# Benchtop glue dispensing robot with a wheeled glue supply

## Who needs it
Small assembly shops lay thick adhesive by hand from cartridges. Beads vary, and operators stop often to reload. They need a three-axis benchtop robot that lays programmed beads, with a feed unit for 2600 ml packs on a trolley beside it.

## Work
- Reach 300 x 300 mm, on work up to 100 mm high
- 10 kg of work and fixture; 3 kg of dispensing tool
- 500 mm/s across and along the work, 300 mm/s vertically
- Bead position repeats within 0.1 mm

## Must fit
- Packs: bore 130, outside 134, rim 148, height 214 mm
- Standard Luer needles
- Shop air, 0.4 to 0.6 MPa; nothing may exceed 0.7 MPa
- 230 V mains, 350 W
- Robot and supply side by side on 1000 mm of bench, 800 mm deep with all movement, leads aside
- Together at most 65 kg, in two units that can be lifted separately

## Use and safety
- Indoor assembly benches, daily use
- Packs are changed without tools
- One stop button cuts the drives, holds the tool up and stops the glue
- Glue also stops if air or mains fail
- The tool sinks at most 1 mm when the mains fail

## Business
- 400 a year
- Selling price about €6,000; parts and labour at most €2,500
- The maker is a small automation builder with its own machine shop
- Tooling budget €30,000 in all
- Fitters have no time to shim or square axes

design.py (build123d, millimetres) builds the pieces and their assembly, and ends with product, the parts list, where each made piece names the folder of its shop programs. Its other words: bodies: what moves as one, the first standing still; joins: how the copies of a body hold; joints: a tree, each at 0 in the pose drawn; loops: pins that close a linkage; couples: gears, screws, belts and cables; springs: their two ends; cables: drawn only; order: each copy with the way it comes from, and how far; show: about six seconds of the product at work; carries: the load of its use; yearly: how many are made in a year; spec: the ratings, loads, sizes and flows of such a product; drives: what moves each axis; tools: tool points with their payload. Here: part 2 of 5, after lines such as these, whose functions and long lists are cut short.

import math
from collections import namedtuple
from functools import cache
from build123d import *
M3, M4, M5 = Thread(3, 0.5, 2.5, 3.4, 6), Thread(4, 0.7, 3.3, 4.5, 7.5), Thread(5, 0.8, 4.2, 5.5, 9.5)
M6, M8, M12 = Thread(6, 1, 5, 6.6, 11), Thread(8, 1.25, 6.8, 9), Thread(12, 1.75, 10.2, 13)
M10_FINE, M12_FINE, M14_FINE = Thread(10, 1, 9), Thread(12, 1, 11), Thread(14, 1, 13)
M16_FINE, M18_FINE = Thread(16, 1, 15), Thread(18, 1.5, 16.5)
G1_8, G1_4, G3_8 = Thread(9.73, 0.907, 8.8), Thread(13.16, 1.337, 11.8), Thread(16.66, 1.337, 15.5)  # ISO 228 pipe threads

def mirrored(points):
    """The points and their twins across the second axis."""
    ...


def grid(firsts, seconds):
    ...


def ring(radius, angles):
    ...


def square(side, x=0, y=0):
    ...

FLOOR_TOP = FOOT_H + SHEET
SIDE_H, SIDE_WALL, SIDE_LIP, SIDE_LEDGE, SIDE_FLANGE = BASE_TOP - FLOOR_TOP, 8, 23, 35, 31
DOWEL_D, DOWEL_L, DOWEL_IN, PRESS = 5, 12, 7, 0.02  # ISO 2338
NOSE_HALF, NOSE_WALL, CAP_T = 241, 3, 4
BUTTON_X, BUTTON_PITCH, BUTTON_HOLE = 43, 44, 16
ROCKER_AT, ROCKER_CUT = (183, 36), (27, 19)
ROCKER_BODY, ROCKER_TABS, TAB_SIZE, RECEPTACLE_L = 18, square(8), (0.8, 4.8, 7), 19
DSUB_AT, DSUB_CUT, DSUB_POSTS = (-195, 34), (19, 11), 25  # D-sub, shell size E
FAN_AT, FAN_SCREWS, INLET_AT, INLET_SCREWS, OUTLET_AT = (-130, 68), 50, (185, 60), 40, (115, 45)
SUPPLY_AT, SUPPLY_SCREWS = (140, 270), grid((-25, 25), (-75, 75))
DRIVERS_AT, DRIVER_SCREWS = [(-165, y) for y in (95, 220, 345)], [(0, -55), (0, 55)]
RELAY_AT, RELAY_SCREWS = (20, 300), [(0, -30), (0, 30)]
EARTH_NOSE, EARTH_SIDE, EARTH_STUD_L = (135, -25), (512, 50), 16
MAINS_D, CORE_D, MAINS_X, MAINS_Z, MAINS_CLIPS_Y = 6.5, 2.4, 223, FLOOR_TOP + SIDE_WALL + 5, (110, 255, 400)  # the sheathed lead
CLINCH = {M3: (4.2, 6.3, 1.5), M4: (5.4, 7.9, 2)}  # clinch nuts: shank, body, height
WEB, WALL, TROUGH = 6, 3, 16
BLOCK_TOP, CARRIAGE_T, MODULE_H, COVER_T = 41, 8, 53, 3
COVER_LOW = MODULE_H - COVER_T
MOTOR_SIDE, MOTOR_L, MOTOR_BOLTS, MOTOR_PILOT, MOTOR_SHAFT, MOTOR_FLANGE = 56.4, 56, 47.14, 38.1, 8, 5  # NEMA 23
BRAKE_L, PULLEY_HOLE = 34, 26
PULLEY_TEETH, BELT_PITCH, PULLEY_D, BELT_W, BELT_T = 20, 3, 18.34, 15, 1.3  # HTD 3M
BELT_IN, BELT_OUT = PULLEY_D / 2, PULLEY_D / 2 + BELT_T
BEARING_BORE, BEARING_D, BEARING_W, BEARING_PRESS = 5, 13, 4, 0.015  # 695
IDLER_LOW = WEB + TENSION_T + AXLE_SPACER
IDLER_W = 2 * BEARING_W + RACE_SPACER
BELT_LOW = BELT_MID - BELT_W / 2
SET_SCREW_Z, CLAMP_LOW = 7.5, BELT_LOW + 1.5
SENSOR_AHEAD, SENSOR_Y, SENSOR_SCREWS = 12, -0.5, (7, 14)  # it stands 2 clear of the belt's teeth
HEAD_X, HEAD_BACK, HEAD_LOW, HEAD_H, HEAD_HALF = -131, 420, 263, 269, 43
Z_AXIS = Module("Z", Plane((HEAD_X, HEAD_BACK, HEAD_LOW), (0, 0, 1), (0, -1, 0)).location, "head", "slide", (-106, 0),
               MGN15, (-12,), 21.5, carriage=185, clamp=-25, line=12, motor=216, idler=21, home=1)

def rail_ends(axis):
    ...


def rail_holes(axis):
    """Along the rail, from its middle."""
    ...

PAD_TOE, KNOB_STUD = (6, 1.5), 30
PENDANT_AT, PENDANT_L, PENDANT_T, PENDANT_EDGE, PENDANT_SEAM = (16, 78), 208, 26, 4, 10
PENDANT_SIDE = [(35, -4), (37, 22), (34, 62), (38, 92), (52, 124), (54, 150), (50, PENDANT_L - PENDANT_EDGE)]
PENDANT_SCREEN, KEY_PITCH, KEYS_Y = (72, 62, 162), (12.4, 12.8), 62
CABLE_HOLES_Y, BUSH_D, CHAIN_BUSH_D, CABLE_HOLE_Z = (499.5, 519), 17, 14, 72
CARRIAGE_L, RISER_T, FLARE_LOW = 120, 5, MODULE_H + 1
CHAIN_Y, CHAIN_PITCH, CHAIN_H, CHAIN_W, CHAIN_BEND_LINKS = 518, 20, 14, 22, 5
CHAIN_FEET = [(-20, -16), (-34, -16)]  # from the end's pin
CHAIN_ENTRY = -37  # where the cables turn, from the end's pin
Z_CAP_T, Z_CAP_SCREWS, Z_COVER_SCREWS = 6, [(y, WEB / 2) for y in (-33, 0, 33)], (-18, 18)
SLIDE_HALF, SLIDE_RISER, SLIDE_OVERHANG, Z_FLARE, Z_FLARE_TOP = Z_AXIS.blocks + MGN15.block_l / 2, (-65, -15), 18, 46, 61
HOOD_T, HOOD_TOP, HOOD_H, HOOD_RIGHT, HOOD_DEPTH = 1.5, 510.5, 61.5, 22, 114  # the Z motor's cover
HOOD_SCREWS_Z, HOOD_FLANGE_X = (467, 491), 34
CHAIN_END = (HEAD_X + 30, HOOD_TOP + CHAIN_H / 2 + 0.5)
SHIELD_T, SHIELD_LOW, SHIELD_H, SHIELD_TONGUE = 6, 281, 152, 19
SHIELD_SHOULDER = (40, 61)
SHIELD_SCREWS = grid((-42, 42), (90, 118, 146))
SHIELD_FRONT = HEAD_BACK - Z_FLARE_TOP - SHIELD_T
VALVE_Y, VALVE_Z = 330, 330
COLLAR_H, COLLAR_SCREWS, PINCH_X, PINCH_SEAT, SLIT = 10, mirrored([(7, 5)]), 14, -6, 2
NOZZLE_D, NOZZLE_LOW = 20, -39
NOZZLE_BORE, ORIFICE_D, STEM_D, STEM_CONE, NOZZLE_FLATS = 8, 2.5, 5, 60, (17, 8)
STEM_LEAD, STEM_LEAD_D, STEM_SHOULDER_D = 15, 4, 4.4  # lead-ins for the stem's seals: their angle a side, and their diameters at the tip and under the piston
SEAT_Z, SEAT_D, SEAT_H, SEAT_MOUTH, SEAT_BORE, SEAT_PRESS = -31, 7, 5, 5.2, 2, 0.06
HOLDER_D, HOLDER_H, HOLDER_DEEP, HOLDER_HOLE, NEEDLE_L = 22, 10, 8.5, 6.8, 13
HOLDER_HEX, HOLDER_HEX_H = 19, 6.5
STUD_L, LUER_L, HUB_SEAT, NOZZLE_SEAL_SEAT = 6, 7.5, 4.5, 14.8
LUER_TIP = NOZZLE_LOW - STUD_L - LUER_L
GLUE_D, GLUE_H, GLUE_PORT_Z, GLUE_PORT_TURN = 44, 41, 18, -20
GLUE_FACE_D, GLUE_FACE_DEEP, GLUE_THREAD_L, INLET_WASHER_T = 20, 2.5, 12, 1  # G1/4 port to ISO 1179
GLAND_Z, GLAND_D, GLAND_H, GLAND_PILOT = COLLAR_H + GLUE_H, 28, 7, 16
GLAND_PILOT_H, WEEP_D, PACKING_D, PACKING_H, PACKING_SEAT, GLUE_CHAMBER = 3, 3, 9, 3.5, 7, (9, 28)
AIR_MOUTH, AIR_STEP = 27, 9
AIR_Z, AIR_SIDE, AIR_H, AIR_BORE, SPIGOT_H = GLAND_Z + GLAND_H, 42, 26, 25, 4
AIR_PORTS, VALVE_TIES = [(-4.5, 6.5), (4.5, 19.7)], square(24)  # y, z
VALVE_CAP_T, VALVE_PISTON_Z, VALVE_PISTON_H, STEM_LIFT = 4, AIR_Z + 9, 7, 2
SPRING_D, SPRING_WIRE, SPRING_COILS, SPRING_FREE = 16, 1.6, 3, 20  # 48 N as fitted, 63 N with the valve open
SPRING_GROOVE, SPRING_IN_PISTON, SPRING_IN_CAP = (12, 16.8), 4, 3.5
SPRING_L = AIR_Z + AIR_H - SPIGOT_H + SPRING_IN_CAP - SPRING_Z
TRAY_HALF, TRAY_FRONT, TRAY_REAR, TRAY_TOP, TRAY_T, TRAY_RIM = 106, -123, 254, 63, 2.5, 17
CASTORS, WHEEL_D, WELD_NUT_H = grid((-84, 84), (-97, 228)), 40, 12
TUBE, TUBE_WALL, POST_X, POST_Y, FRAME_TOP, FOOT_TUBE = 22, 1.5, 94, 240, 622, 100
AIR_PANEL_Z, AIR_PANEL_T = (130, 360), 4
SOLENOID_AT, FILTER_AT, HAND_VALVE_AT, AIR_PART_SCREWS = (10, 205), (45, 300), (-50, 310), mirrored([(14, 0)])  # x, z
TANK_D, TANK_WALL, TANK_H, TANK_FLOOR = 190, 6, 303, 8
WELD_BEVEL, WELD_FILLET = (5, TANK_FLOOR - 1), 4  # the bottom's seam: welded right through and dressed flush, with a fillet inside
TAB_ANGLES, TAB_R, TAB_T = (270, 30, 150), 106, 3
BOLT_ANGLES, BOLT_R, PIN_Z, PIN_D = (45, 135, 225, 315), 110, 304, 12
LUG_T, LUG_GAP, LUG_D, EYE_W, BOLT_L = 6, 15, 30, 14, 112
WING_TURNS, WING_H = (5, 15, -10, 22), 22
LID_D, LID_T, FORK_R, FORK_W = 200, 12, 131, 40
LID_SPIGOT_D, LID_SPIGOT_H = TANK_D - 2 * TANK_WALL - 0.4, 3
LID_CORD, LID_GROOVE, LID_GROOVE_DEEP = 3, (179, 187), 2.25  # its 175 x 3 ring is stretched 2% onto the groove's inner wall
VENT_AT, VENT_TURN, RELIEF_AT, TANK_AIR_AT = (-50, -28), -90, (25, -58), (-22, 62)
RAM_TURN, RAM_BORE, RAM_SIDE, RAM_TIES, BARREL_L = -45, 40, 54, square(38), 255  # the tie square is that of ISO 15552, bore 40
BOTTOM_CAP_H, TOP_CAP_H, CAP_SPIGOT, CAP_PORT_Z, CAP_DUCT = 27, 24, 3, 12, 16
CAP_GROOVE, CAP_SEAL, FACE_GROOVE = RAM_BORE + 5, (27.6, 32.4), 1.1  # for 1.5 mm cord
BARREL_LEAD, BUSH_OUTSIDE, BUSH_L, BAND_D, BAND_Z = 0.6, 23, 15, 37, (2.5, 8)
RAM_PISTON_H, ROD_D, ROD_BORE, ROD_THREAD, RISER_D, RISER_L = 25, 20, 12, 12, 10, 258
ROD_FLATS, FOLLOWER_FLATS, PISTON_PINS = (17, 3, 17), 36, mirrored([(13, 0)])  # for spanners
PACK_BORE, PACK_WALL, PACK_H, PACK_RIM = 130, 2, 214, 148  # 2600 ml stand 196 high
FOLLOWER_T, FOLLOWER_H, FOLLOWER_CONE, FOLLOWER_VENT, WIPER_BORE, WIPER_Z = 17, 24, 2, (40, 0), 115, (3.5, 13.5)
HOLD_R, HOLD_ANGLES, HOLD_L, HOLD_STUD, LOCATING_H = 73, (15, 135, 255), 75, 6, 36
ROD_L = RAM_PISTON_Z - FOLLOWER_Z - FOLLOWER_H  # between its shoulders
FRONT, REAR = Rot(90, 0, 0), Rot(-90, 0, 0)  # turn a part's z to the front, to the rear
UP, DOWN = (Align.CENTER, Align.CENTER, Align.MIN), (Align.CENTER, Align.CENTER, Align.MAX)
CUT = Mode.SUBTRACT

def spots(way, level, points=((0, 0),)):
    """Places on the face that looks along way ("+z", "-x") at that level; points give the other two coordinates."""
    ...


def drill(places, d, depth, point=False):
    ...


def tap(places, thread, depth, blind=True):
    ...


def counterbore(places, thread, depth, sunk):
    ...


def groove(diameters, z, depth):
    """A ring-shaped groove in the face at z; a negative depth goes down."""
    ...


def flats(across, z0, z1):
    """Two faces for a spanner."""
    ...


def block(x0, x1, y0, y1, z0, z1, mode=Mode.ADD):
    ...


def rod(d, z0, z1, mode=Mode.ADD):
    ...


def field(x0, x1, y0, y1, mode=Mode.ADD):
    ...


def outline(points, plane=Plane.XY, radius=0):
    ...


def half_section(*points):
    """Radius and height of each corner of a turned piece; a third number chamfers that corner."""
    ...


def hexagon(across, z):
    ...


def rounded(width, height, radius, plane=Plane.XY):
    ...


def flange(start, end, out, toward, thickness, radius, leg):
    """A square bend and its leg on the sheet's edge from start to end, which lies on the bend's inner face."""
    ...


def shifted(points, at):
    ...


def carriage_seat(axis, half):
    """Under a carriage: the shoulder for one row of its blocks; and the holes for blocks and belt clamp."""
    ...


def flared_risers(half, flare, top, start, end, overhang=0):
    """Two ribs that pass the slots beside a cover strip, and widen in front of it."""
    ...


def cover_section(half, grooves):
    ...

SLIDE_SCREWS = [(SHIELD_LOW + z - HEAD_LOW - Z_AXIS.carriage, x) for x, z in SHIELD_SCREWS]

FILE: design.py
def make_z_end_cap():
    with BuildPart() as part:
        with BuildSketch(Plane.YZ) as blank:
            field(-HEAD_HALF, HEAD_HALF, 0, COVER_LOW)
            fillet(blank.vertices(), 1)
        extrude(amount=Z_CAP_T)
        drill(spots("+x", Z_CAP_T, Z_CAP_SCREWS), M3.clear, Z_CAP_T)
        tap(spots("+z", COVER_LOW, grid([Z_CAP_T / 2], Z_COVER_SCREWS)), M3, 7)
    return part.part


def make_z_cover():
    with BuildPart() as part:
        with BuildSketch(Plane.YZ):
            add(cover_section(HEAD_HALF - 9, ()))
        extrude(amount=HEAD_H)
        drill(spots("+z", COVER_T, grid((Z_CAP_T / 2, HEAD_H - Z_CAP_T / 2), Z_COVER_SCREWS)), 3.2, COVER_T)
    return part.part


def make_z_slide():
    """Its ribs reach down beyond its blocks, and their flares pass in front of the lower end cap: the needle comes to 0.5 above the fixture plate."""
    half = HEAD_HALF - WALL - 0.5
    with BuildPart() as part:
        with BuildSketch():
            field(SLIDE_RISER[0], SLIDE_HALF, -half, half)
            with Locations((-2 * SLIDE_HALF, 0)):
                RectangleRounded(2 * SLIDE_HALF, 2 * (half - RISER_T), 8, mode=CUT)
        extrude(amount=CARRIAGE_T)
        flared_risers(half, Z_FLARE, Z_FLARE_TOP, *SLIDE_RISER, SLIDE_OVERHANG)
        carriage_seat(Z_AXIS, SLIDE_HALF)
        tap(spots("+z", Z_FLARE_TOP - BLOCK_TOP, SLIDE_SCREWS), M3, Z_FLARE_TOP - FLARE_LOW, blind=False)
    return part.part


def make_motor_hood():
    """From the middle of the Z housing's back, at the hood's top."""
    t, left, right, back, leg = HOOD_T, -HEAD_HALF, HOOD_RIGHT, HOOD_DEPTH, HOOD_H - HOOD_T
    pin, screws = (CHAIN_END[0] - HEAD_X, CHAIN_Y - HEAD_BACK), [z - HOOD_TOP for z in HOOD_SCREWS_Z]
    with BuildPart() as part:
        block(left + t, right - t, 0, back - 2 * t, -t, 0)
        flange((left + t, 0, -t), (left + t, back - 2 * t, -t), (-1, 0, 0), (0, 0, -1), t, t, leg)
        flange((right - t, 0, -t), (right - t, back - 2 * t, -t), (1, 0, 0), (0, 0, -1), t, t, leg)
        flange((left + 2 * t, back - 2 * t, -t), (right - 2 * t, back - 2 * t, -t), (0, 1, 0), (0, 0, -1), t, t, leg)
        block(left - t, left, -9, 0, -12, -HOOD_H)
        block(right, right + t, 0, 2 * t, -10, -HOOD_H, CUT)
        flange((right + t, 2 * t, -12), (right + t, 2 * t, -HOOD_H), (0, -1, 0), (1, 0, 0), t, t, HOOD_FLANGE_X + 6 - right - t)
        drill(spots("-x", left - t, grid([-WEB / 2], screws)), M3.clear, t)
        drill(spots("+y", t, grid([HOOD_FLANGE_X], screws)), M3.clear, t)
        drill(spots("+z", 0, [(pin[0] + CHAIN_ENTRY, pin[1])]), CHAIN_BUSH_D, t)
        drill(spots("+z", 0, shifted(CHAIN_FEET, pin)), CLINCH[M3][0], t)
    return part.part


def make_valve_plate():
    side = [(SHIELD_TONGUE - 5, 0), (SHIELD_TONGUE, 5), (SHIELD_TONGUE, SHIELD_SHOULDER[0]), (Z_FLARE, SHIELD_SHOULDER[1]), (Z_FLARE, SHIELD_H)]
    with BuildPart() as part:
        extrude(outline(side + [(-x, y) for x, y in side[::-1]], radius=4), SHIELD_T)
        drill(spots("+z", SHIELD_T, SHIELD_SCREWS), M3.clear, SHIELD_T)
        drill(spots("+z", SHIELD_T, shifted(COLLAR_SCREWS, (0, VALVE_Z - SHIELD_LOW))), M4.clear, SHIELD_T)
    return part.part


# ================================================================ valve
def make_valve_clamp():
    back = SHIELD_FRONT - VALVE_Y
    with BuildPart() as part:
        with BuildSketch():
            Circle(SHIELD_TONGUE)
            field(-SHIELD_TONGUE, SHIELD_TONGUE, 0, back)
        extrude(amount=COLLAR_H)
        drill(spots("+z", COLLAR_H), NOZZLE_D, COLLAR_H)
        block(0, SHIELD_TONGUE, -SLIT / 2, SLIT / 2, 0, COLLAR_H, CUT)
        tap(spots("+y", back, COLLAR_SCREWS), M4, 7)
        with BuildSketch(Plane.XZ.offset(-PINCH_SEAT)):  # a spot face for the pinch screw, milled in from the side
            SlotCenterPoint((SHIELD_TONGUE, COLLAR_H / 2), (PINCH_X, COLLAR_H / 2), M3.sink)
        extrude(amount=SHIELD_TONGUE, mode=CUT)
        drill(spots("-y", PINCH_SEAT, [(PINCH_X, COLLAR_H / 2)]), M3.clear, -PINCH_SEAT)
        tap(spots("-y", SLIT / 2, [(PINCH_X, COLLAR_H / 2)]), M3, 7)
    return part.part


def make_nozzle():
    """Its nose is a Luer cone, 6% taper, ISO 80369-7; the upper thread's relief holds an O-ring."""
    top, neck, stud, shoulder = COLLAR_H + 8, M14_FINE.d / 2, M12_FINE.d / 2, NOZZLE_LOW - STUD_L
    with BuildPart() as part:
        revolve(half_section((ORIFICE_D / 2, LUER_TIP), (2, LUER_TIP), (2 + 0.03 * LUER_L, shoulder),
                             (stud, shoulder, 0.7), (stud, NOZZLE_LOW - 2), (stud - 0.8, NOZZLE_LOW - 2), (stud - 0.8, NOZZLE_LOW),
                             (NOZZLE_D / 2 - 0.01, NOZZLE_LOW, 0.5), (NOZZLE_D / 2 - 0.01, COLLAR_H, 0.5), (neck - 0.8, COLLAR_H), (neck - 0.8, COLLAR_H + 2),
                             (neck, COLLAR_H + 2), (neck, top, 0.7), (NOZZLE_BORE / 2, top),
                             (NOZZLE_BORE / 2, SEAT_Z + 0.3 * (NOZZLE_BORE - SEAT_D)), (SEAT_D / 2, SEAT_Z),
                             (SEAT_D / 2, SEAT_Z - SEAT_H), (ORIFICE_D / 2, SEAT_Z - SEAT_H)), Axis.Z)
        flats(NOZZLE_FLATS[0], NOZZLE_LOW, NOZZLE_LOW + NOZZLE_FLATS[1])
    return part.part


def cone_depth(wide, narrow):
    """Along the stem's cone, from one diameter to another."""
    return (wide - narrow) / 2 / math.tan(math.radians(STEM_CONE / 2))


def make_valve_seat():
    """From its top. A wearing part: a pin through the orifice pushes it out."""
    outside = (SEAT_D + SEAT_PRESS) / 2
    with BuildPart() as part:
        revolve(half_section((SEAT_BORE / 2, -SEAT_H), (outside, -SEAT_H, 0.5), (outside, 0, 0.2), (SEAT_MOUTH / 2, 0), (SEAT_BORE / 2, -cone_depth(SEAT_MOUTH, SEAT_BORE))), Axis.Z)
    return part.part


def make_needle_holder():
    """A union nut: its floor presses the needle's flange, and so its hub onto the cone."""
    with BuildPart() as part:
        revolve(half_section((HOLDER_HOLE / 2, -HOLDER_H), (HOLDER_D / 2, -HOLDER_H, 2), (HOLDER_D / 2, 0, 0.5), (M12_FINE.d / 2, 0), (M12_FINE.d / 2, -7),
                             (M12_FINE.core / 2, -7), (M12_FINE.core / 2, -HOLDER_DEEP), (HOLDER_HOLE / 2, -HOLDER_DEEP)), Axis.Z)
        with BuildSketch(Plane.XY.offset(-HOLDER_H)):
            Circle(HOLDER_D)
            RegularPolygon(HOLDER_HEX / 2, 6, major_radius=False, mode=CUT)
        extrude(amount=HOLDER_HEX_H, mode=CUT)
    return part.part


GLUE_PORT = Rot(0, 0, GLUE_PORT_TURN) * spots("-y", GLUE_FACE_DEEP - GLUE_D / 2, [(0, GLUE_PORT_Z)])[0]


def make_glue_body():
    """The stem's packing lies on a floor of its own, and the gland's pilot backs its heel."""
    pilot, floor, neck, (chamber, roof) = GLUE_H - GLAND_PILOT_H - 0.1, GLUE_H - PACKING_SEAT, STEM_D + 0.5, GLUE_CHAMBER
    with BuildPart() as part:
        revolve(half_section((NOZZLE_SEAL_SEAT / 2, 0, 0.3), (GLUE_D / 2, 0, 1), (GLUE_D / 2, GLUE_H, 1), (GLAND_PILOT / 2, GLUE_H, 0.5), (GLAND_PILOT / 2, pilot),
                             (PACKING_D / 2, pilot, 0.3), (PACKING_D / 2, floor), (neck / 2, floor), (neck / 2, roof + 0.3 * (chamber - neck)), (chamber / 2, roof),
                             (chamber / 2, 11), (M14_FINE.core / 2, 11), (M14_FINE.core / 2, 9), (M14_FINE.d / 2, 9),
                             (M14_FINE.d / 2, 2), (NOZZLE_SEAL_SEAT / 2, 2)), Axis.Z)
        drill([GLUE_PORT * Pos(0, 0, GLUE_FACE_DEEP)], GLUE_FACE_D, GLUE_FACE_DEEP)
        tap([GLUE_PORT], G1_4, GLUE_THREAD_L)
        tap(spots("+z", GLUE_H, VALVE_TIES), M3, 9)
    return part.part


def square_groove(radius, root, low, high):
    """Corners of a groove in a turned face, going up."""
    return (radius, low), (root, low), (root, high), (radius, high)


def seal_groove(radius, low, cord):
    return square_groove(radius, radius - 0.8 * cord, low, low + 4 / 3 * cord)


def make_gland():
    """The air's stem seal lies in a closed groove. What passes it, or the glue's packing, leaves by the weep hole between them."""
    pilot, spigot, top, bore, root = GLAND_PILOT / 2 - 0.03, AIR_BORE / 2 - 0.03, GLAND_H + SPIGOT_H, STEM_D / 2 + 0.1, STEM_D / 2 + 1.2
    with BuildPart() as part:
        revolve(half_section((bore, -GLAND_PILOT_H), (pilot, -GLAND_PILOT_H, 0.5), (pilot, 0), (GLAND_D / 2, 0, 0.5), (GLAND_D / 2, GLAND_H, 0.3), (spigot, GLAND_H),
                             *seal_groove(spigot, GLAND_H + 0.8, 1.5), (spigot, top, 0.4), (bore, top, 0.3),
                             (bore, GLAND_H + 2), (root, GLAND_H + 2), (root, GLAND_H), (bore, GLAND_H)), Axis.Z)
        drill(spots("-y", -GLAND_D / 2, [(0, GLAND_H / 2)]), WEEP_D, GLAND_D / 2)
    return part.part


def make_air_body():
    with BuildPart() as part:
        with BuildSketch() as section:
            RectangleRounded(AIR_SIDE, AIR_SIDE, 5)
            for x in (-6, 6):
                field(x - 1.5, x + 1.5, -AIR_SIDE / 2, 3.5 - AIR_SIDE / 2, CUT)  # sensor slots
            with Locations(*VALVE_TIES):
                Circle(M3.clear / 2, mode=CUT)
        extrude(amount=AIR_H)
        bore, mouth, step = AIR_BORE / 2, AIR_MOUTH / 2, AIR_H - AIR_STEP  # wider at the upper port, so that the piston's seal passes it freely
        revolve(half_section((0, 0), (bore + 0.5, 0), (bore, 0.5), (bore, step - 0.5), (bore + 0.5, step), (mouth, step), (mouth, AIR_H - 0.5), (mouth + 0.5, AIR_H), (0, AIR_H)), Axis.Z, mode=CUT)
        tap(spots("-x", -AIR_SIDE / 2, AIR_PORTS), M5, 5, blind=False)
        drill(spots("-x", -AIR_SIDE / 2, AIR_PORTS), M5.core, 13)
    return part.part


def make_valve_cap():
    spigot = AIR_MOUTH / 2 - 0.03
    with BuildPart() as part:
        revolve(half_section((0, -SPIGOT_H), (spigot, -SPIGOT_H, 0.4), *seal_groove(spigot, -2.8, 1.5), (spigot, 0),
                             (AIR_SIDE / 2, 0, 0.3), (AIR_SIDE / 2, VALVE_CAP_T, 0.5), (0, VALVE_CAP_T)), Axis.Z)
        groove(SPRING_GROOVE, -SPIGOT_H, SPRING_IN_CAP)
        tap(spots("+z", VALVE_CAP_T), M6, VALVE_CAP_T + SPIGOT_H, blind=False)
        drill(spots("+z", VALVE_CAP_T, VALVE_TIES), M3.clear, VALVE_CAP_T)
    return part.part


def make_valve_piston():
    rim = AIR_BORE / 2 - 0.05
    with BuildPart() as part:
        revolve(half_section((M4.d / 2, 0), (rim, 0, 0.5), *seal_groove(rim, 2.5, 1.5), (rim, VALVE_PISTON_H, 0.5), (M4.d / 2, VALVE_PISTON_H)), Axis.Z)
        groove(SPRING_GROOVE, VALVE_PISTON_H, -SPRING_IN_PISTON)
    return part.part


def make_valve_spring():
    """Shuts the valve when the air fails: the glue lifts the stem with 13 N at most."""
    with BuildPart() as part:
        rod(SPRING_D, 0, SPRING_L)
        rod(SPRING_D - 2 * SPRING_WIRE, 0, SPRING_L, CUT)
    return part.part


STEM_TIP = SEAT_Z - cone_depth(SEAT_MOUTH, 1)
STEM_L = VALVE_PISTON_Z - STEM_TIP


def make_stem():
    """Its cone lies in the seat's. A slender taper at each end of the shank opens its seals as it goes in (ISO 3601-2)."""
    cone, shank = cone_depth(STEM_LEAD_D, 1), STEM_D / 2
    lead, upper_lead = ((STEM_D - d) / 2 / math.tan(math.radians(STEM_LEAD)) for d in (STEM_LEAD_D, STEM_SHOULDER_D))
    with BuildPart() as part:
        revolve(half_section((0, 0), (0.5, 0), (STEM_LEAD_D / 2, cone), (shank, cone + lead), (shank, STEM_L - upper_lead), (STEM_SHOULDER_D / 2, STEM_L),
                             (1.5, STEM_L), (1.5, STEM_L + 1.5), (M4.d / 2, STEM_L + 1.5), (M4.d / 2, STEM_L + 6.5, 0.5), (0, STEM_L + 6.5)), Axis.Z)
    return part.part


# ================================================================ feed unit
TAB_SCREWS = ring(TAB_R, TAB_ANGLES)
AIR_PANEL_SCREWS = {at: shifted(AIR_PART_SCREWS, at) for at in (SOLENOID_AT, FILTER_AT, HAND_VALVE_AT)}


def make_trolley_deck():
    bend = 2
    x, front, rear, leg = TRAY_HALF - TRAY_T - bend, TRAY_FRONT + TRAY_T + bend, TRAY_REAR - TRAY_T - bend, TRAY_RIM - TRAY_T
    with BuildPart() as part:
        block(-x, x, front, rear, -TRAY_T, 0)
        for side in (-1, 1):
            flange((side * x, front, -TRAY_T), (side * x, rear, -TRAY_T), (side, 0, 0), (0, 0, -1), TRAY_T, bend, leg)
        for side, y in ((-1, front), (1, rear)):
            flange((-x, y, -TRAY_T), (x, y, -TRAY_T), (0, side, 0), (0, 0, -1), TRAY_T, bend, leg)
        drill(spots("+z", 0, TAB_SCREWS), M6.clear, TRAY_T)
    return part.part


def square_tube(length):
    with BuildSketch() as section:
        RectangleRounded(TUBE, TUBE, 2 * TUBE_WALL)
        RectangleRounded(TUBE - 2 * TUBE_WALL, TUBE - 2 * TUBE_WALL, TUBE_WALL, mode=CUT)
    extrude(section.sketch, length)


def make_post():
    with BuildPart() as part:
        square_tube(FRAME_TOP - TRAY_TOP)
        split(bisect_by=Plane((0, 0, FRAME_TOP - TRAY_TOP - TUBE / 2), z_dir=(-1, 0, -1)))
        drill(spots("+y", TUBE / 2, [(0, 30)]), 4.5, TUBE_WALL)  # vent
    return part.part


def make_crossbar():
    with BuildPart() as part:
        square_tube(2 * POST_X + TUBE)
        split(bisect_by=Plane((0, 0, TUBE / 2), z_dir=(-1, 0, 1)))
        split(bisect_by=Plane((0, 0, 2 * POST_X + TUBE / 2), z_dir=(-1, 0, -1)))
    return part.part


def make_foot_tube():
    with BuildPart() as part:
        square_tube(FOOT_TUBE)
    return part.part


def make_air_panel():
    with BuildPart() as part:
        with BuildSketch(Plane.XZ):
            field(TUBE / 2 - POST_X, POST_X - TUBE / 2, *AIR_PANEL_Z)
        extrude(amount=AIR_PANEL_T / 2, both=True)
        tap(spots("+y", AIR_PANEL_T / 2, [p for points in AIR_PANEL_SCREWS.values() for p in points]), M4, AIR_PANEL_T, blind=False)
    return part.part


def make_tank_shell():
    outer, inner = TANK_D / 2, TANK_D / 2 - TANK_WALL
    with BuildPart() as part:
        revolve(half_section((inner, WELD_BEVEL[1]), (inner + WELD_BEVEL[0], 0), (outer, 0), (outer, TANK_H, 0.5), (inner, TANK_H, 0.5)), Axis.Z)
    return part.part


def make_tank_bottom():
    with BuildPart() as part:
        Cylinder(TANK_D / 2 - TANK_WALL - 0.2, TANK_FLOOR, align=UP)
    return part.part


def make_foot_tab():
    with BuildPart() as part:
        with BuildSketch() as blank:
            field(TANK_D / 2 - TAB_R, 9, -10, 10)
            fillet(blank.vertices().group_by(Axis.X)[-1], 6)
        extrude(amount=TAB_T)
        drill(spots("+z", TAB_T), M6.clear, TAB_T)
    return part.part


def make_lug():
    with BuildPart() as part:
        with BuildSketch():
            Circle(LUG_D / 2)
            field(math.sqrt(TANK_D ** 2 - LUG_GAP ** 2) / 2 - BOLT_R, 0, -LUG_D / 2, LUG_D / 2)
            field(-LUG_D, math.sqrt(TANK_D ** 2 - LUG_GAP ** 2) / 2 - BOLT_R, -LUG_D, LUG_D, CUT)
        extrude(amount=LUG_T)
        drill(spots("+z", LUG_T), PIN_D + 0.2, LUG_T)
    return part.part


PIN_GRIP = LUG_GAP + 2 * LUG_T + 0.5


def make_hinge_pin():
    r = PIN_D / 2 - 0.05
    with BuildPart() as part:
        revolve(half_section((0, -2.5), (8, -2.5, 1), (8, 0), (r, 0), (r, PIN_GRIP), (4.5, PIN_GRIP), (4.5, PIN_GRIP + 1.15), (r, PIN_GRIP + 1.15),
                             (r, PIN_GRIP + 3.5, 0.8), (0, PIN_GRIP + 3.5)), Axis.Z)
    return part.part


def make_lid():
    """Its spigot centres it in the tank."""
    thickness = LID_T + LID_SPIGOT_H
    with BuildPart() as part:
        with BuildSketch() as blank:
            Circle(LID_D / 2)
            for angle in BOLT_ANGLES[:2]:
                RectangleRounded(2 * FORK_R, FORK_W, 4, rotation=angle)
            fillet([v for v in blank.vertices() if abs(math.hypot(v.X, v.Y) - LID_D / 2) < 0.01 and abs(v.Y) > 1], 8)
            with PolarLocations(BOLT_R + 20, 4, BOLT_ANGLES[0]):
                SlotCenterToCenter(40, M12.clear, mode=CUT)
        extrude(amount=LID_T)
        revolve(half_section((0, -LID_SPIGOT_H), (LID_SPIGOT_D / 2, -LID_SPIGOT_H, 1), (LID_SPIGOT_D / 2, 0), (0, 0)), Axis.Z)
        groove(LID_GROOVE, 0, LID_GROOVE_DEEP)
        drill(spots("+z", LID_T), ROD_D + 0.5, thickness)
        drill([Rot(0, 0, RAM_TURN) * p for p in spots("+z", LID_T, RAM_TIES)], M6.clear, thickness)
        tap(spots("+z", LID_T, (VENT_AT, TANK_AIR_AT)), G1_4, thickness, blind=False)
        tap(spots("+z", LID_T, [RELIEF_AT]), G1_8, thickness, blind=False)
        tap(spots("-z", -LID_SPIGOT_H, ring(HOLD_R, HOLD_ANGLES)), M6, HOLD_STUD + 1.5)
    return part.part


def cylinder_cap(height):
    """A square cap with its spigot upward and the groove for the barrel's seal."""
    with BuildSketch() as blank:
        Rectangle(RAM_SIDE, RAM_SIDE)
        chamfer(blank.vertices(), 3)
    extrude(blank.sketch, -height)
    drill(spots("+z", 0), CAP_GROOVE, FACE_GROOVE)
    rod(RAM_BORE - 0.2, -FACE_GROOVE, CAP_SPIGOT)
    drill(spots("+z", 0, RAM_TIES), M6.clear, height)


def cap_port(way, level, point):
    tap(spots(way, level, [(0, -CAP_PORT_Z)]), G1_8, 7.5)
    drill(spots("+z", CAP_SPIGOT, [point]), 4.2, CAP_SPIGOT + CAP_PORT_Z, point=True)


def make_bottom_cap():
    with BuildPart() as part:
        cylinder_cap(BOTTOM_CAP_H)
        drill(spots("+z", CAP_SPIGOT), ROD_D + 0.5, BOTTOM_CAP_H + CAP_SPIGOT)
        drill(spots("+z", CAP_SPIGOT), BUSH_OUTSIDE, BUSH_L)
        drill(spots("-z", -BOTTOM_CAP_H), ROD_D + 4, 3.3)  # the rod's seal
        groove(CAP_SEAL, -BOTTOM_CAP_H, FACE_GROOVE)  # the seal against the lid
        cap_port("+y", RAM_SIDE / 2, (0, CAP_DUCT))
    return part.part


def make_top_cap():
    """Drawn upside down, as it is machined. The bleed cock's port opens into the glue's way, above the riser."""
    with BuildPart() as part:
        cylinder_cap(TOP_CAP_H)
        drill(spots("-z", -TOP_CAP_H, RAM_TIES), M6.sink, 7)
        tap(spots("-z", -TOP_CAP_H), G3_8, 9)
        tap(spots("+z", CAP_SPIGOT), M10_FINE, TOP_CAP_H - 8, blind=False)
        cap_port("-x", -RAM_SIDE / 2, (-CAP_DUCT, 0))
        tap(spots("-y", -RAM_SIDE / 2, [(0, -CAP_PORT_Z)]), G1_8, 7.5)
        drill(spots("-y", -RAM_SIDE / 2, [(0, -CAP_PORT_Z)]), 4.2, RAM_SIDE / 2)
    return part.part


def make_barrel():
    with BuildPart() as part:
        with BuildSketch() as section:
            Circle(RAM_BORE / 2 + 3.5)
            with Locations(*RAM_TIES):
                Circle(5.5)
            fillet(section.vertices().filter_by(lambda v: math.hypot(v.X, v.Y) < RAM_BORE / 2 + 3.6 and abs(v.Y) > 1), 2)
            Circle(RAM_BORE / 2, mode=CUT)
            with Locations(*RAM_TIES):
                Circle(M6.core / 2, mode=CUT)
        extrude(amount=BARREL_L)
        mouth, lead = RAM_BORE / 2 + BARREL_LEAD, BARREL_LEAD / math.tan(math.radians(30))  # leads the piston's seal in
        revolve(half_section((0, 0), (mouth, 0), (RAM_BORE / 2, lead), (RAM_BORE / 2, BARREL_L - lead), (mouth, BARREL_L), (0, BARREL_L)), Axis.Z, mode=CUT)
        for way, z in (("-z", 0), ("+z", BARREL_L)):
            tap(spots(way, z, RAM_TIES), M6, 17, blind=False)
    return part.part


def make_ram_piston():
    rim, bore = RAM_BORE / 2 - 0.15, RISER_D / 2 + 0.15
    with BuildPart() as part:
        revolve(half_section((M18_FINE.d / 2, 0), (rim, 0, 1), *square_groove(rim, BAND_D / 2, *BAND_Z), *seal_groove(rim, 10.5, 3), (rim, RAM_PISTON_H, 1), (bore, RAM_PISTON_H, 0.5),
                             (bore, 21.5), (bore + 1.05, 21.5), (bore + 1.05, 19.5), (bore, 19.5), (bore, 16),
                             (M18_FINE.core / 2, 16), (M18_FINE.core / 2, ROD_THREAD + 0.5), (M18_FINE.d / 2, ROD_THREAD + 0.5)), Axis.Z)
        drill(spots("+z", RAM_PISTON_H, PISTON_PINS), 4, 5, point=True)
    return part.part

def make_ram_rod():
    crest, root, bore = M18_FINE.d / 2, M18_FINE.d / 2 - 1.1, ROD_BORE / 2
    end = [(bore, -ROD_THREAD), (crest, -ROD_THREAD, 1), (crest, -3), (root, -3), (root, 0), (ROD_D / 2, 0, 0.4)]
    with BuildPart() as part:
        revolve(half_section(*end, *[(p[0], ROD_L - p[1], *p[2:]) for p in end[::-1]]), Axis.Z)
        flats(*ROD_FLATS)  # they stay below the lid
    return part.part


def make_riser():
    """Hangs from the top cap into the hollow rod."""
    with BuildPart() as part:
        revolve(half_section((RISER_D / 2 - 1.5, 0), (RISER_D / 2, 0, 0.7), (RISER_D / 2, -RISER_L, 0.7), (RISER_D / 2 - 1.5, -RISER_L)), Axis.Z)
    return part.part


def make_follower():
    """Its hollow face gathers a new pack's air under the rod; the valve in it lets air in as it is drawn out of a spent one."""
    rim, thread = PACK_BORE / 2 - 1, FOLLOWER_H - ROD_THREAD - 0.5
    with BuildPart() as part:
        revolve(half_section((ROD_BORE / 2, FOLLOWER_CONE), (rim - 6, 0), (rim, 0, 2), *square_groove(rim, WIPER_BORE / 2, *WIPER_Z), (rim, FOLLOWER_T, 0.5),
                             (20, FOLLOWER_T), (20, FOLLOWER_H, 1), (M18_FINE.d / 2, FOLLOWER_H), (M18_FINE.d / 2, thread), (M18_FINE.core / 2, thread),
                             (M18_FINE.core / 2, thread - 3.5), (ROD_BORE / 2, thread - 3.5)), Axis.Z)
        flats(FOLLOWER_FLATS, FOLLOWER_T, FOLLOWER_H)
        tap(spots("+z", FOLLOWER_T, [FOLLOWER_VENT]), G1_8, FOLLOWER_T, blind=False)
    return part.part


def make_locating_ring():
    """A funnel from the tank's wall down to the pack's foot; it clears the bottom's seam."""
    outside, bore = TANK_D / 2 - TANK_WALL - 0.5, PACK_BORE / 2 + PACK_WALL + 0.5
    with BuildPart() as part:
        revolve(half_section((bore, 0), (outside, 0, WELD_FILLET + 1), (outside, LOCATING_H), (outside - 1, LOCATING_H), (bore, 4)), Axis.Z)
    return part.part


# ================================================================ standard parts
HEADS = {"ISO4762": {3: (5.5, 3, 2.5), 4: (7, 4, 3), 5: (8.5, 5, 4), 6: (10, 6, 5)}, "ISO7380": {3: (5.7, 1.65, 2), 4: (7.6, 2.2, 2.5)}}


@cache
def make_screw(name):
    standard, size = name.split(" M")
    d, length = map(int, size.split("x"))
    across, high, key = HEADS[standard][d] if standard in HEADS else (d, 0, d / 2)
    head = {"ISO4762": [(across / 2, 0), (across / 2, high, d / 10)], "ISO7380": [(across / 2, 0), (across / 2, high / 6), (0.4 * across, 0.65 * high), (0.27 * across, high)]}
    with BuildPart() as part:
        revolve(half_section((0, -length), (d / 2, -length, d / 10), (d / 2, 0), *head.get(standard, []), (0, high)), Axis.Z)
        extrude(hexagon(key, high), -0.45 * d if standard != "ISO7380" else -0.6 * high, mode=CUT)
    return part.part


def make_nut(thread, across, high):
    with BuildPart() as part:
        extrude(hexagon(across, 0), high)
        rod(thread.d, 0, high, CUT)
    return part.part


def make_ring(bore, outside, high):
    with BuildPart() as part:
        rod(outside, 0, high)
        rod(bore, 0, high, CUT)
    return part.part


def make_clinch_nut(thread):
    shank, body, high = CLINCH[thread]
    with BuildPart() as part:
        rod(body, 0, high)
        rod(shank, -0.9, 0)
        rod(thread.d, -0.9, high, CUT)
    return part.part


def make_clinch_stud():
    with BuildPart() as part:
        revolve(half_section((0, 0), (M4.d / 2, 0), (M4.d / 2, EARTH_STUD_L, 0.45), (0, EARTH_STUD_L)), Axis.Z)
    return part.part


def make_o_ring(bore, cord):
    with BuildPart() as part:
        Torus((bore + cord) / 2, cord / 2)
    return part.part


def make_lip_seal(bore, outside, high, spread):
    """A U-cup with its lips downward; each lip stands spread beyond the face that it wipes."""
    inner, outer = bore / 2, outside / 2
    lip = (outer - inner) / 4
    with BuildPart() as part:
        revolve(half_section((inner + lip / 2, 0), (inner + lip, 0), ((inner + outer) / 2, 0.55 * high), (outer - lip, 0), (outer - lip / 2, 0), (outer + spread[1], 0.2 * high),
                             (outer - lip / 5, 0.65 * high), (outer - lip / 5, high), (inner, high), (inner, 0.65 * high), (inner - spread[0], 0.2 * high)), Axis.Z)
    return part.part


def make_wear_band():
    with BuildPart() as part:
        add(make_ring(BAND_D, RAM_BORE - 0.04, BAND_Z[1] - BAND_Z[0] - 0.2))
        block(0, RAM_BORE, -1, 1, 0, BAND_Z[1], CUT)
    return part.part


def make_dowel():
    with BuildPart() as part:
        revolve(half_section((0, 0), (DOWEL_D / 2, 0, 0.5), (DOWEL_D / 2, DOWEL_L, 0.5), (0, DOWEL_L)), Axis.Z)
    return part.part


def make_e_clip():
    with BuildPart() as part:
        add(make_ring(9, 18.5, 1.1))
        block(0, 10, -3.8, 3.8, 0, 1.1, CUT)
    return part.part


def make_rubber_mount(d, high, thread, stud):
    with BuildPart() as part:
        revolve(half_section((0, -stud), (thread.d / 2, -stud, 0.4), (thread.d / 2, 0), (d / 2, 0), (d / 2, high, d / 10), (0, high)), Axis.Z)
    return part.part


# ================================================================ bought drive parts
def rail_section(guide, spare):
    with BuildSketch(Plane.YZ) as section:
        field(-guide.width / 2 - spare, guide.width / 2 + spare, 0, guide.height + spare)
        with Locations(*mirrored([(guide.width / 2 + 0.3, guide.height - 2.5)])):
            Circle(1.3 - spare, mode=CUT)
    return section.sketch


def make_rail(axis):
    start, end = rail_ends(axis)
    with BuildPart() as part:
        extrude(rail_section(axis.guide, 0), (end - start) / 2, both=True)
        counterbore(spots("+z", axis.guide.height, grid(rail_holes(axis), [0])), M3, axis.guide.height, 4.5)
    return part.part


def make_block(guide):
    with BuildPart() as part:
        block(-guide.block_l / 2, guide.block_l / 2, 0.5 - guide.block_w / 2, guide.block_w / 2 - 0.5, guide.gap, guide.total - 0.5)
        block(6 - guide.block_l / 2, guide.block_l / 2 - 6, -guide.block_w / 2, guide.block_w / 2, guide.gap, guide.total)
        extrude(rail_section(guide, 0.05), guide.block_l, both=True, mode=CUT)
        drill(spots("+z", guide.total, guide.holes), M3.d, guide.hole_depth)
    return part.part


def make_stator(brake):
    with BuildPart() as part:
        extrude(rounded(MOTOR_SIDE, MOTOR_SIDE, 4), -MOTOR_L)
        with Locations(*[(x, y, -MOTOR_FLANGE) for x, y in square(MOTOR_BOLTS + 4)]):
            Box(15, 15, MOTOR_L, align=DOWN, mode=CUT)
        rod(MOTOR_PILOT, 0, 1.6)
        drill(spots("+z", 0, square(MOTOR_BOLTS)), 5, MOTOR_FLANGE)
        rod(MOTOR_SHAFT + 0.1, 4 - MOTOR_L, 1.6, CUT)
        rod(30.4, 11.8 - MOTOR_L, -9.8, CUT)
        if brake:
            rod(54, -MOTOR_L, -MOTOR_L - BRAKE_L)
            block(-8, 6, -13, 3, -MOTOR_L - BRAKE_L, -MOTOR_L - BRAKE_L - 16)  # keyed socket
        else:
            block(-MOTOR_SIDE / 2, -36, -8, 8, 5 - MOTOR_L, 17 - MOTOR_L)  # keyed socket
    return part.part


def make_rotor():
    with BuildPart() as part:
        rod(MOTOR_SHAFT, 4.2 - MOTOR_L, 21)
        rod(30, 12 - MOTOR_L, -10)
        block(-4, 4, MOTOR_SHAFT / 2 - 0.5, 5, 4, 21, CUT)
    return part.part


def toothed_wheel(low):
    """The teeth and flanges for a belt whose lower edge lies at low."""
    low, top = low - 0.3, low + BELT_W + 0.3
    with BuildSketch(Plane.XY.offset(low)) as teeth:
        Circle(PULLEY_D / 2)
        with PolarLocations(PULLEY_D / 2 - 0.3, PULLEY_TEETH):
            Circle(0.95, mode=CUT)
    extrude(teeth.sketch, top - low)
    rod(24, low - 0.8, low)
    rod(24, top, top + 0.8)


def make_pulley():
    with BuildPart() as part:
        toothed_wheel(BELT_LOW)
        rod(16, 4, BELT_LOW - 1)
        rod(MOTOR_SHAFT + 0.02, 0, BLOCK_TOP, CUT)
        drill(spots("+y", 8, [(0, SET_SCREW_Z)]), M4.d, 6)
    return part.part


def make_idler():
    """The shoulder between its seats is 0.1 shorter than the race spacer, so that the axle does not load the balls."""
    with BuildPart() as part:
        toothed_wheel(BELT_LOW - IDLER_LOW)
        rod(BEARING_D - 2, -1, IDLER_W + 1, CUT)
        for seat in ((-1, BEARING_W), (IDLER_W - BEARING_W - 0.1, IDLER_W + 1)):
            rod(BEARING_D - BEARING_PRESS, *seat, CUT)
    return part.part


def make_belt(axis):  # without its teeth
    span = axis.motor - axis.idler
    with BuildPart() as part:
        with BuildSketch():
            with Locations((span / 2, 0)):
                SlotCenterToCenter(span, 2 * BELT_OUT)
                SlotCenterToCenter(span, 2 * BELT_IN, mode=CUT)
        extrude(amount=BELT_W)
    return part.part


def make_home_sensor():
    with BuildPart() as part:
        block(-3, 3, -5.5, 5.5, 0, 20)
        block(-3, 3, -2.5, 2.5, 6, 20, CUT)
        block(3, SENSOR_SCREWS[-1] + 4, -4, 4, 0, 3)
        drill(spots("+z", 3, grid(SENSOR_SCREWS, [0])), 3.2, 3)
    return part.part


def make_chain_link():
    """Pins at its origin, eyes one pitch on."""
    half, inner, nose = CHAIN_W / 2, CHAIN_W / 2 - 3.5, CHAIN_H / 2 + 0.3
    with BuildPart() as part:
        with BuildSketch():
            with Locations((CHAIN_PITCH / 2, 0)):
                SlotCenterToCenter(CHAIN_PITCH, CHAIN_H)
        extrude(amount=half, both=True)
        block(-10, CHAIN_PITCH + 10, -10, 10, -inner, inner, CUT)
        block(CHAIN_PITCH - nose, CHAIN_PITCH + 10, -10, 10, -inner - 1.8, inner + 1.8, CUT)
        for side in (-1, 1):
            block(-10, nose, -10, 10, side * (inner + 1.7), side * half, CUT)
            rod(4, side * inner, side * half)
            block(nose, CHAIN_PITCH - nose, side * CHAIN_H / 2, side * (CHAIN_H / 2 - 1.5), -inner, inner)
        drill(spots("+z", half, [(CHAIN_PITCH, 0)]), 4.1, CHAIN_W)
    return part.part


def make_chain_end(pins):
    """A hooded end link with its foot; the one on the head has pins, the one on the beam eyes."""
    half, inner, nose, low = CHAIN_W / 2, CHAIN_W / 2 - 3.5, CHAIN_H / 2 + 0.3, -CHAIN_H / 2 - 0.5
    with BuildPart() as part:
        with BuildSketch(Plane.XZ):
            Polygon((-54, low), (-10, low), (-10, low + 0.5), (0, low + 0.5), (0, CHAIN_H / 2), (-32, CHAIN_H / 2), (-54, low + 2), align=None)
            Circle(CHAIN_H / 2)
        extrude(amount=half, both=True)
        extrude(outline([(-50, low), (10, low), (10, 10), (-nose, 10), (-nose, 5.5), (-31, 5.5), (-50, low + 2)], Plane.XZ), inner, both=True, mode=CUT)
        if pins:
            for side in (-1, 1):
                block(-nose, 10, side * (inner + 1.7), side * half, -10, 10, CUT)
                with Locations((0, side * (inner + half) / 2, 0)):
                    Cylinder(2, half - inner, rotation=(90, 0, 0))
        else:
            block(-nose, 10, -inner - 1.8, inner + 1.8, -10, 10, CUT)
            drill(spots("+y", half), 4.1, CHAIN_W)
        block(CHAIN_FEET[1][0] - 4, CHAIN_FEET[0][0] + 4, CHAIN_FEET[0][1] - 4, -half, low, low + 2)
        drill(spots("+z", low + 2, CHAIN_FEET), M3.clear, 2)
    return part.part


# ================================================================ bought electrics
def make_supply():
    with BuildPart() as part:
        block(-57.5, 57.5, -107.5, 107.5, 0, 30)
        block(-54, 54, -107.5, -92, 8, 30, CUT)
        block(-44, 44, -106, -92, 8, 22)  # screw terminals
        drill(spots("+z", 30, [(0, 55)]), 58, 2)
        drill(spots("+z", 30, grid(range(-40, 41, 10), (-70, -55, -40))), 6, 2)
        drill(spots("-z", 0, SUPPLY_SCREWS), M4.d, 6)
    return part.part


def make_driver():
    with BuildPart() as part:
        block(-37.5, 37.5, -59, 59, 0, 3)
        block(-37.5, 30, -48, 48, 3, 34)
        for y0, y1 in ((-42, -6), (6, 44)):
            block(30, 42, y0, y1, 12, 26)  # plug-in terminals
        for x in range(-32, 0, 6):
            block(x, x + 3, -48, 48, 26, 34, CUT)
        drill(spots("+z", 3, DRIVER_SCREWS), M4.clear, 3)
    return part.part


def make_relay():
    with BuildPart() as part:
        block(-8, 8, -36, 36, 0, 3)
        extrude(rounded(34, 48, 2), 36)
        drill(spots("+z", 3, RELAY_SCREWS), M4.clear, 3)
    return part.part


def make_fan():
    with BuildPart() as part:
        extrude(rounded(60, 60, 4), 15)
        rod(57, 0, 15, CUT)
        rod(26, 0, 14)
        with PolarLocations(0, 2, 45, 180):
            Box(58, 3, 2, align=UP)
        with Locations((0, 0, 8.5)), PolarLocations(19.5, 7):
            Box(15, 13, 1, rotation=(40, 0, 0))
        drill(spots("+z", 15, square(FAN_SCREWS)), M4.d, 15)
    return part.part


def make_inlet():  # IEC 60320 C14
    with BuildPart() as part:
        extrude(rounded(48, 36, 6), 3)
        extrude(rounded(27.6, 31.6, 2), -45)
        extrude(outline([(-12, -13), (12, -13), (12, -2), (7, 3), (-7, 3), (-12, -2)], Plane.XY.offset(3)), -16, dir=(0, 0, 1), mode=CUT)
        for x, y in ((-7, -7), (7, -7), (0, -3)):
            block(x - 1, x + 1, y - 2, y + 2, -13, 0)
        block(-11, 11, 6, 14, 3, 4)  # fuse drawer
        drill(spots("+z", 3, mirrored([(INLET_SCREWS / 2, 0)])), M3.clear, 3)
    return part.part


def make_outlet():
    with BuildPart() as part:
        rod(M12_FINE.d, -14, 0)
        rod(15, 0, 22)
        rod(8, 22, 32)
    return part.part


def make_earth_lug():
    with BuildPart() as part:
        rod(9, 0, 0.8)
        block(-2.5, 2.5, 3, 14, 0, 0.8)
        block(-2.5, 2.5, 8, 14, 0.8, 5)
        rod(4.3, 0, 0.8, CUT)
    return part.part


def switch_barrel(length):
    rod(BUTTON_HOLE, -16, 0)
    rod(14, -length, -16)
    for x in (-3, 3):
        block(x - 0.3, x + 0.3, -1.5, 1.5, -length - 5, -length)


def make_button():
    with BuildPart() as part:
        revolve(half_section((0, 0), (9, 0), (9, 2.5, 1.2), (0, 2.5)), Axis.Z)
        switch_barrel(24)
        rod(12.2, -3, 3, CUT)
    return part.part


def make_button_cap():
    with BuildPart() as part:
        revolve(half_section((0, -3), (6.05, -3), (6.05, 3, 0.8), (0, 3)), Axis.Z)
    return part.part


def make_stop_switch():
    with BuildPart() as part:
        revolve(half_section((0, 0), (17, 0), (17, 1.5, 0.5), (9, 1.5), (9, 7), (0, 7)), Axis.Z)
        switch_barrel(32)
        rod(10.1, -3, 7, CUT)
    return part.part


def make_stop_mushroom():
    with BuildPart() as part:
        revolve(half_section((0, -3), (5, -3), (5, 10), (13.5, 10), (13.5, 18), (0, 18)), Axis.Z)
        fillet(part.edges().group_by(Axis.Z)[-1], 4)
        with Locations((0, 0, 10)), PolarLocations(14.5, 12):
            Cylinder(1.6, 8, align=UP, mode=CUT)
    return part.part


def make_rocker_switch():
    width, high = ROCKER_CUT
    with BuildPart() as part:
        extrude(rounded(width + 3, high + 3, 1), 2)
        extrude(rounded(width - 0.1, high - 0.1, 2.5), -ROCKER_BODY)
        for side in (-1, 1):
            edge = side * (width / 2 - 0.1)
            extrude(outline([(edge, -NOSE_WALL), (edge + side * 0.6, -NOSE_WALL), (edge, -NOSE_WALL - 6)], Plane.XZ), 4, both=True)
        with Locations(*[(x, y, -ROCKER_BODY) for x, y in ROCKER_TABS]):
            Box(*TAB_SIZE, align=DOWN)
        block(-10, 10, -7, 7, -3, 2, CUT)
    return part.part


def make_receptacle():
    """A push-on terminal in a full sleeve, from the root of its tab. The core is crimped in its barrel, up to the tab's tip."""
    with BuildPart() as part:
        extrude(rounded(4.4, 7.2, 1), -12)
        rod(4.4, -12, -RECEPTACLE_L)
        Box(TAB_SIZE[0] - PRESS, TAB_SIZE[1] - PRESS, TAB_SIZE[2] + 1, align=DOWN, mode=CUT)
        rod(CORE_D, -TAB_SIZE[2], -RECEPTACLE_L, CUT)
    return part.part


def make_mains_clip():
    """From the middle of its lead."""
    low = FLOOR_TOP + SIDE_WALL - MAINS_Z
    with BuildPart() as part:
        block(-7, 7, -7, 7, low, low + 1.5)
        with BuildSketch(Plane.XZ):
            Circle(MAINS_D / 2 + 1.3)
            Circle(MAINS_D / 2 + 0.05, mode=CUT)
            field(-2, 2, 0, MAINS_D, CUT)
        extrude(amount=4, both=True)
    return part.part


def make_rocker():
    with BuildPart() as part:
        extrude(outline([(-9.9, -3), (9.9, -3), (9.9, 2.5), (0, 3.5), (-9.9, 7)], Plane.XZ), 6.9, both=True)
    return part.part


def d_shell(grow, z):
    return outline([(-8.5 - grow, 4.2 + grow), (-7 - grow, -4.2 - grow), (7 + grow, -4.2 - grow), (8.5 + grow, 4.2 + grow)], Plane.XY.offset(z), 2 + grow)


def make_pendant_socket():
    with BuildPart() as part:
        extrude(rounded(31, 12.5, 1.5), 1)
        extrude(d_shell(0, 1), 6)
        extrude(rounded(DSUB_CUT[0] - 0.5, DSUB_CUT[1] - 0.5, 2.5), -9)
        drill(spots("+z", 1, mirrored([(DSUB_POSTS / 2, 0)])), 3.2, 1)
    return part.part


def make_jack_post():
    with BuildPart() as part:
        rod(M3.d, -6, 0)
        extrude(hexagon(4.75, 0), 5)
        rod(M3.core, 1, 5, CUT)
    return part.part


def make_plug():
    """A D-sub hood with its thumbscrews, from the socket's flange."""
    with BuildPart() as part:
        extrude(d_shell(0.6, 2), 5)
        extrude(outline([(-16.5, 7), (16.5, 7), (16.5, 24), (7, 31), (7, 38), (-7, 38), (-7, 31), (-16.5, 24)], Plane.XZ, 1.5), 7.5, both=True)
        extrude(d_shell(-PRESS, 2), 5, mode=CUT)
        with Locations(*[(x, y, 22) for x, y in mirrored([(DSUB_POSTS / 2, 0)])]):
            Cylinder(2.8, 24, align=UP)
        revolve(half_section((0, 38), (5.5, 38), (4, 52), (0, 52)), Axis.Z)
    return part.part


def pendant_outline(z):
    with BuildSketch(Plane.XY.offset(z)) as sketch:
        with BuildLine():
            Spline(*PENDANT_SIDE)
            Spline(*[(-x, y) for x, y in PENDANT_SIDE])
            for x, y in (PENDANT_SIDE[0], PENDANT_SIDE[-1]):
                Line((-x, y), (x, y))
        make_face()
        fillet(sketch.vertices(), 7)
    return sketch.sketch


KEYS = grid([(k - 1.5) * KEY_PITCH[0] for k in range(4)], [KEYS_Y + (k - 3.5) * KEY_PITCH[1] for k in range(8)])
PENDANT_PLUG = Pos(0, -PENDANT_EDGE, 13) * FRONT


def make_pendant():
    width, high, middle = PENDANT_SCREEN
    with BuildPart() as part:
        extrude(pendant_outline(0), PENDANT_T)
        fillet(part.edges().filter_by(lambda e: abs(e.center().Z - PENDANT_T / 2) > 5), PENDANT_EDGE)
        with BuildSketch(Plane.XY.offset(PENDANT_SEAM)):
            Rectangle(PENDANT_L, 3 * PENDANT_L)
            offset(pendant_outline(0), -0.6, mode=CUT)
            field(-18, 18, -10, 0, CUT)
        extrude(amount=0.6, mode=CUT)
        extrude(rounded(width, high, 2, Plane((0, middle, PENDANT_T))), -2, mode=CUT)
        extrude(rounded(4 * KEY_PITCH[0] + 4, 8 * KEY_PITCH[1] + 4, 3, Plane((0, KEYS_Y, PENDANT_T))), -0.6, mode=CUT)
        add(PENDANT_PLUG * extrude(d_shell(0, -1), 8, mode=Mode.PRIVATE))
    return part.part


def make_pendant_screen():
    width, high, middle = PENDANT_SCREEN
    with BuildPart() as part:
        extrude(rounded(width, high, 2, Plane((0, middle, PENDANT_T - 2))), 1)
    return part.part


def make_pendant_keys():
    with BuildPart() as part:
        extrude(rounded(4 * KEY_PITCH[0] + 4, 8 * KEY_PITCH[1] + 4, 3, Plane((0, KEYS_Y, PENDANT_T - 0.6))), 0.4)
        with BuildSketch(Plane.XY.offset(PENDANT_T - 0.2)):
            with Locations(*KEYS):
                RectangleRounded(KEY_PITCH[0] - 2, KEY_PITCH[1] - 4, 1.5)
        extrude(amount=1.2)
    return part.part


def make_knob():
    with BuildPart() as part:
        revolve(half_section((0, -KNOB_STUD), (M5.d / 2, -KNOB_STUD, 0.5), (M5.d / 2, 0), (10.5, 0), (10.5, 16, 1.5), (0, 16)), Axis.Z)
        with PolarLocations(11, 18):
            Cylinder(1, 16, align=UP, mode=CUT)
    return part.part


# ================================================================ bought parts of the valve and the feed unit
Elbow = namedtuple("Elbow", "thread stud body high arm bore")
AIR_ELBOW, LINE_ELBOW, GLUE_ELBOW = Elbow(M5, 4, 9, 9, 14, 2), Elbow(G1_8, 6, 13, 13, 20, 4), Elbow(G1_4, GLUE_THREAD_L, 17, 15, 26, 8)
BLEED_COCK = LINE_ELBOW._replace(body=16, arm=33, high=11)
STRAIGHT_H = 20


def make_elbow(size):
    with BuildPart() as part:
        rod(size.thread.d, -size.stud, 0)
        extrude(hexagon(size.body - 0.5 * (size is not AIR_ELBOW), 0), size.high / 3)
        rod(size.body - 1, 0, size.high + size.body / 2 + 0.5)
        with Locations((0, 0, size.high)):
            Cylinder(size.body / 2 - 0.8, size.arm, rotation=(0, 90, 0), align=UP)
        with Locations((size.arm - size.body / 2, 0, size.high)):
            Cylinder(size.body / 2, size.body / 2, rotation=(0, 90, 0), align=UP)
        rod(size.bore, -size.stud, size.high + size.bore / 2 + 0.2, CUT)
        drill(spots("+x", size.arm, [(0, size.high)]), size.bore - 0.2, size.arm)
    return part.part


def make_glue_elbow():
    with BuildPart() as part:
        add(make_elbow(GLUE_ELBOW))
        add(make_ring(GLUE_ELBOW.bore, GLUE_FACE_D - 1, 1.5))  # bears on the sealing washer
    return part.part


def make_bleed_cock():
    """Shut, as it is at work."""
    with BuildPart() as part:
        add(make_elbow(BLEED_COCK))
        with Locations((BLEED_COCK.arm / 2, 0, BLEED_COCK.high)):
            Cylinder(BLEED_COCK.bore, 4, rotation=(0, 90, 0))
    return part.part


def make_follower_valve():
    """Its poppet is shut, and flush with the follower's face."""
    with BuildPart() as part:
        rod(G1_8.d, 1 - FOLLOWER_T, 0)
        extrude(hexagon(14, 0), 14)
        rod(5, 4 - FOLLOWER_T, 14, CUT)
    return part.part


def make_hold_down():
    with BuildPart() as part:
        rod(M6.d, 0, HOLD_STUD)
        extrude(hexagon(10, 0), -HOLD_L)
    return part.part


def make_straight_fitting(thread):
    with BuildPart() as part:
        rod(thread.d, -6, 0)
        extrude(hexagon(thread.d + 3, 0), 8)
        rod(11, 8, STRAIGHT_H)
        rod(4, -6, STRAIGHT_H, CUT)
    return part.part


def make_needle():
    """From the Luer cone's small end."""
    with BuildPart() as part:
        revolve(half_section((0.42, -NEEDLE_L), (0.64, -NEEDLE_L), (0.64, -6), (1.8, -6), (3.2, 2), (3.2, HUB_SEAT), (3.9, HUB_SEAT), (3.9, HUB_SEAT + 1),
                             (2 + 0.03 * (HUB_SEAT + 1), HUB_SEAT + 1), (2, 0), (2, -1), (0.42, -3)), Axis.Z)
    return part.part


def make_castor(brake):
    axle = WHEEL_D / 2 - TRAY_TOP + TRAY_T + WELD_NUT_H
    with BuildPart() as part:
        rod(M8.d, 0, WELD_NUT_H - 2)
        extrude(hexagon(13, 0), -4)
        rod(16, -4, axle + WHEEL_D / 2 + 1)
        with BuildSketch(Plane.YZ):
            with Locations((6, axle)):
                Circle(WHEEL_D / 2 - 1)
            field(-7, 7, axle, -4)
        extrude(amount=4.9, both=True)
        if brake:  # its pedal reaches out from under the tray
            block(-4, 4, -18, 0, -14, -10)
            block(-9, 9, -30, -17, -14, -10)
        drill(spots("+x", 5, [(6, axle)]), 6.1, 10)
    return part.part


def make_castor_wheel():
    with BuildPart() as part:
        revolve(half_section((0, -17), (12, -17), (13, -16), (WHEEL_D / 2, -16, 2), (WHEEL_D / 2, -5, 1), (3, -5),
                             (3, 5), (WHEEL_D / 2, 5, 1), (WHEEL_D / 2, 16, 2), (13, 16), (12, 17), (0, 17)), Axis.Z)
    return part.part


def make_eye_bolt():
    """DIN 444, from the middle of its eye."""
    with BuildPart() as part:
        Cylinder(12.5, EYE_W, rotation=(90, 0, 0))
        revolve(half_section((0, 0), (M12.d / 2, 0), (M12.d / 2, BOLT_L, 1), (0, BOLT_L)), Axis.Z)
        drill(spots("+y", EYE_W / 2), PIN_D, EYE_W)
    return part.part


def make_wing_nut():
    with BuildPart() as part:
        with BuildSketch(Plane.XZ) as wing:
            with BuildLine():
                Spline((9, 3), (24, 11), (35, 27), (32, 41), (22, 44), (12, 35), (9, 18))
                Line((9, 18), (9, 3))
            make_face()
            mirror(about=Plane.YZ)
        extrude(amount=3, both=True)
        revolve(half_section((M12.d / 2, 0), (15, 0, 0.5), (11, WING_H), (M12.d / 2, WING_H)), Axis.Z)
    return part.part


VENT_STEM = 28


def make_vent_valve():
    """A ball valve with a silencer."""
    with BuildPart() as part:
        revolve(half_section((0, -9), (G1_4.d / 2, -9), (G1_4.d / 2, 0), (8, 0), (8, 12), (11, 16), (11, 36), (8, 40), (6.5, 48), (5.5, 72), (0, 72)), Axis.Z)
        for z in (0, 40):
            extrude(hexagon(18, z), 8)
        with Locations((0, 0, VENT_STEM)):
            Cylinder(6, 20, rotation=(90, 0, 0), align=UP)
        drill(spots("-y", -20, [(0, VENT_STEM)]), 6.1, 8)
        drill(spots("-y", -14.1, [(0, VENT_STEM)]), 8.2, 2.2)  # room for the stem's collar
        rod(7, -9, 20, CUT)
    return part.part


def make_vent_lever():
    with BuildPart() as part:
        with Locations((0, -12, 0)):
            Cylinder(3, 14, rotation=(90, 0, 0), align=UP)
            Cylinder(4, 2, rotation=(90, 0, 0), align=UP)
        extrude(outline([(-20.5, -6), (-20.5, 9), (-23.5, 15), (-23.5, 24), (-26.5, 24), (-26.5, 14), (-23.5, 8), (-23.5, -6)], Plane.YZ), 4.5, both=True)
        with Locations((0, -25, 16)):
            Cylinder(5.5, 49, align=UP)  # the grip
        fillet(part.edges().group_by(Axis.Z)[-1], 5)
    return part.part
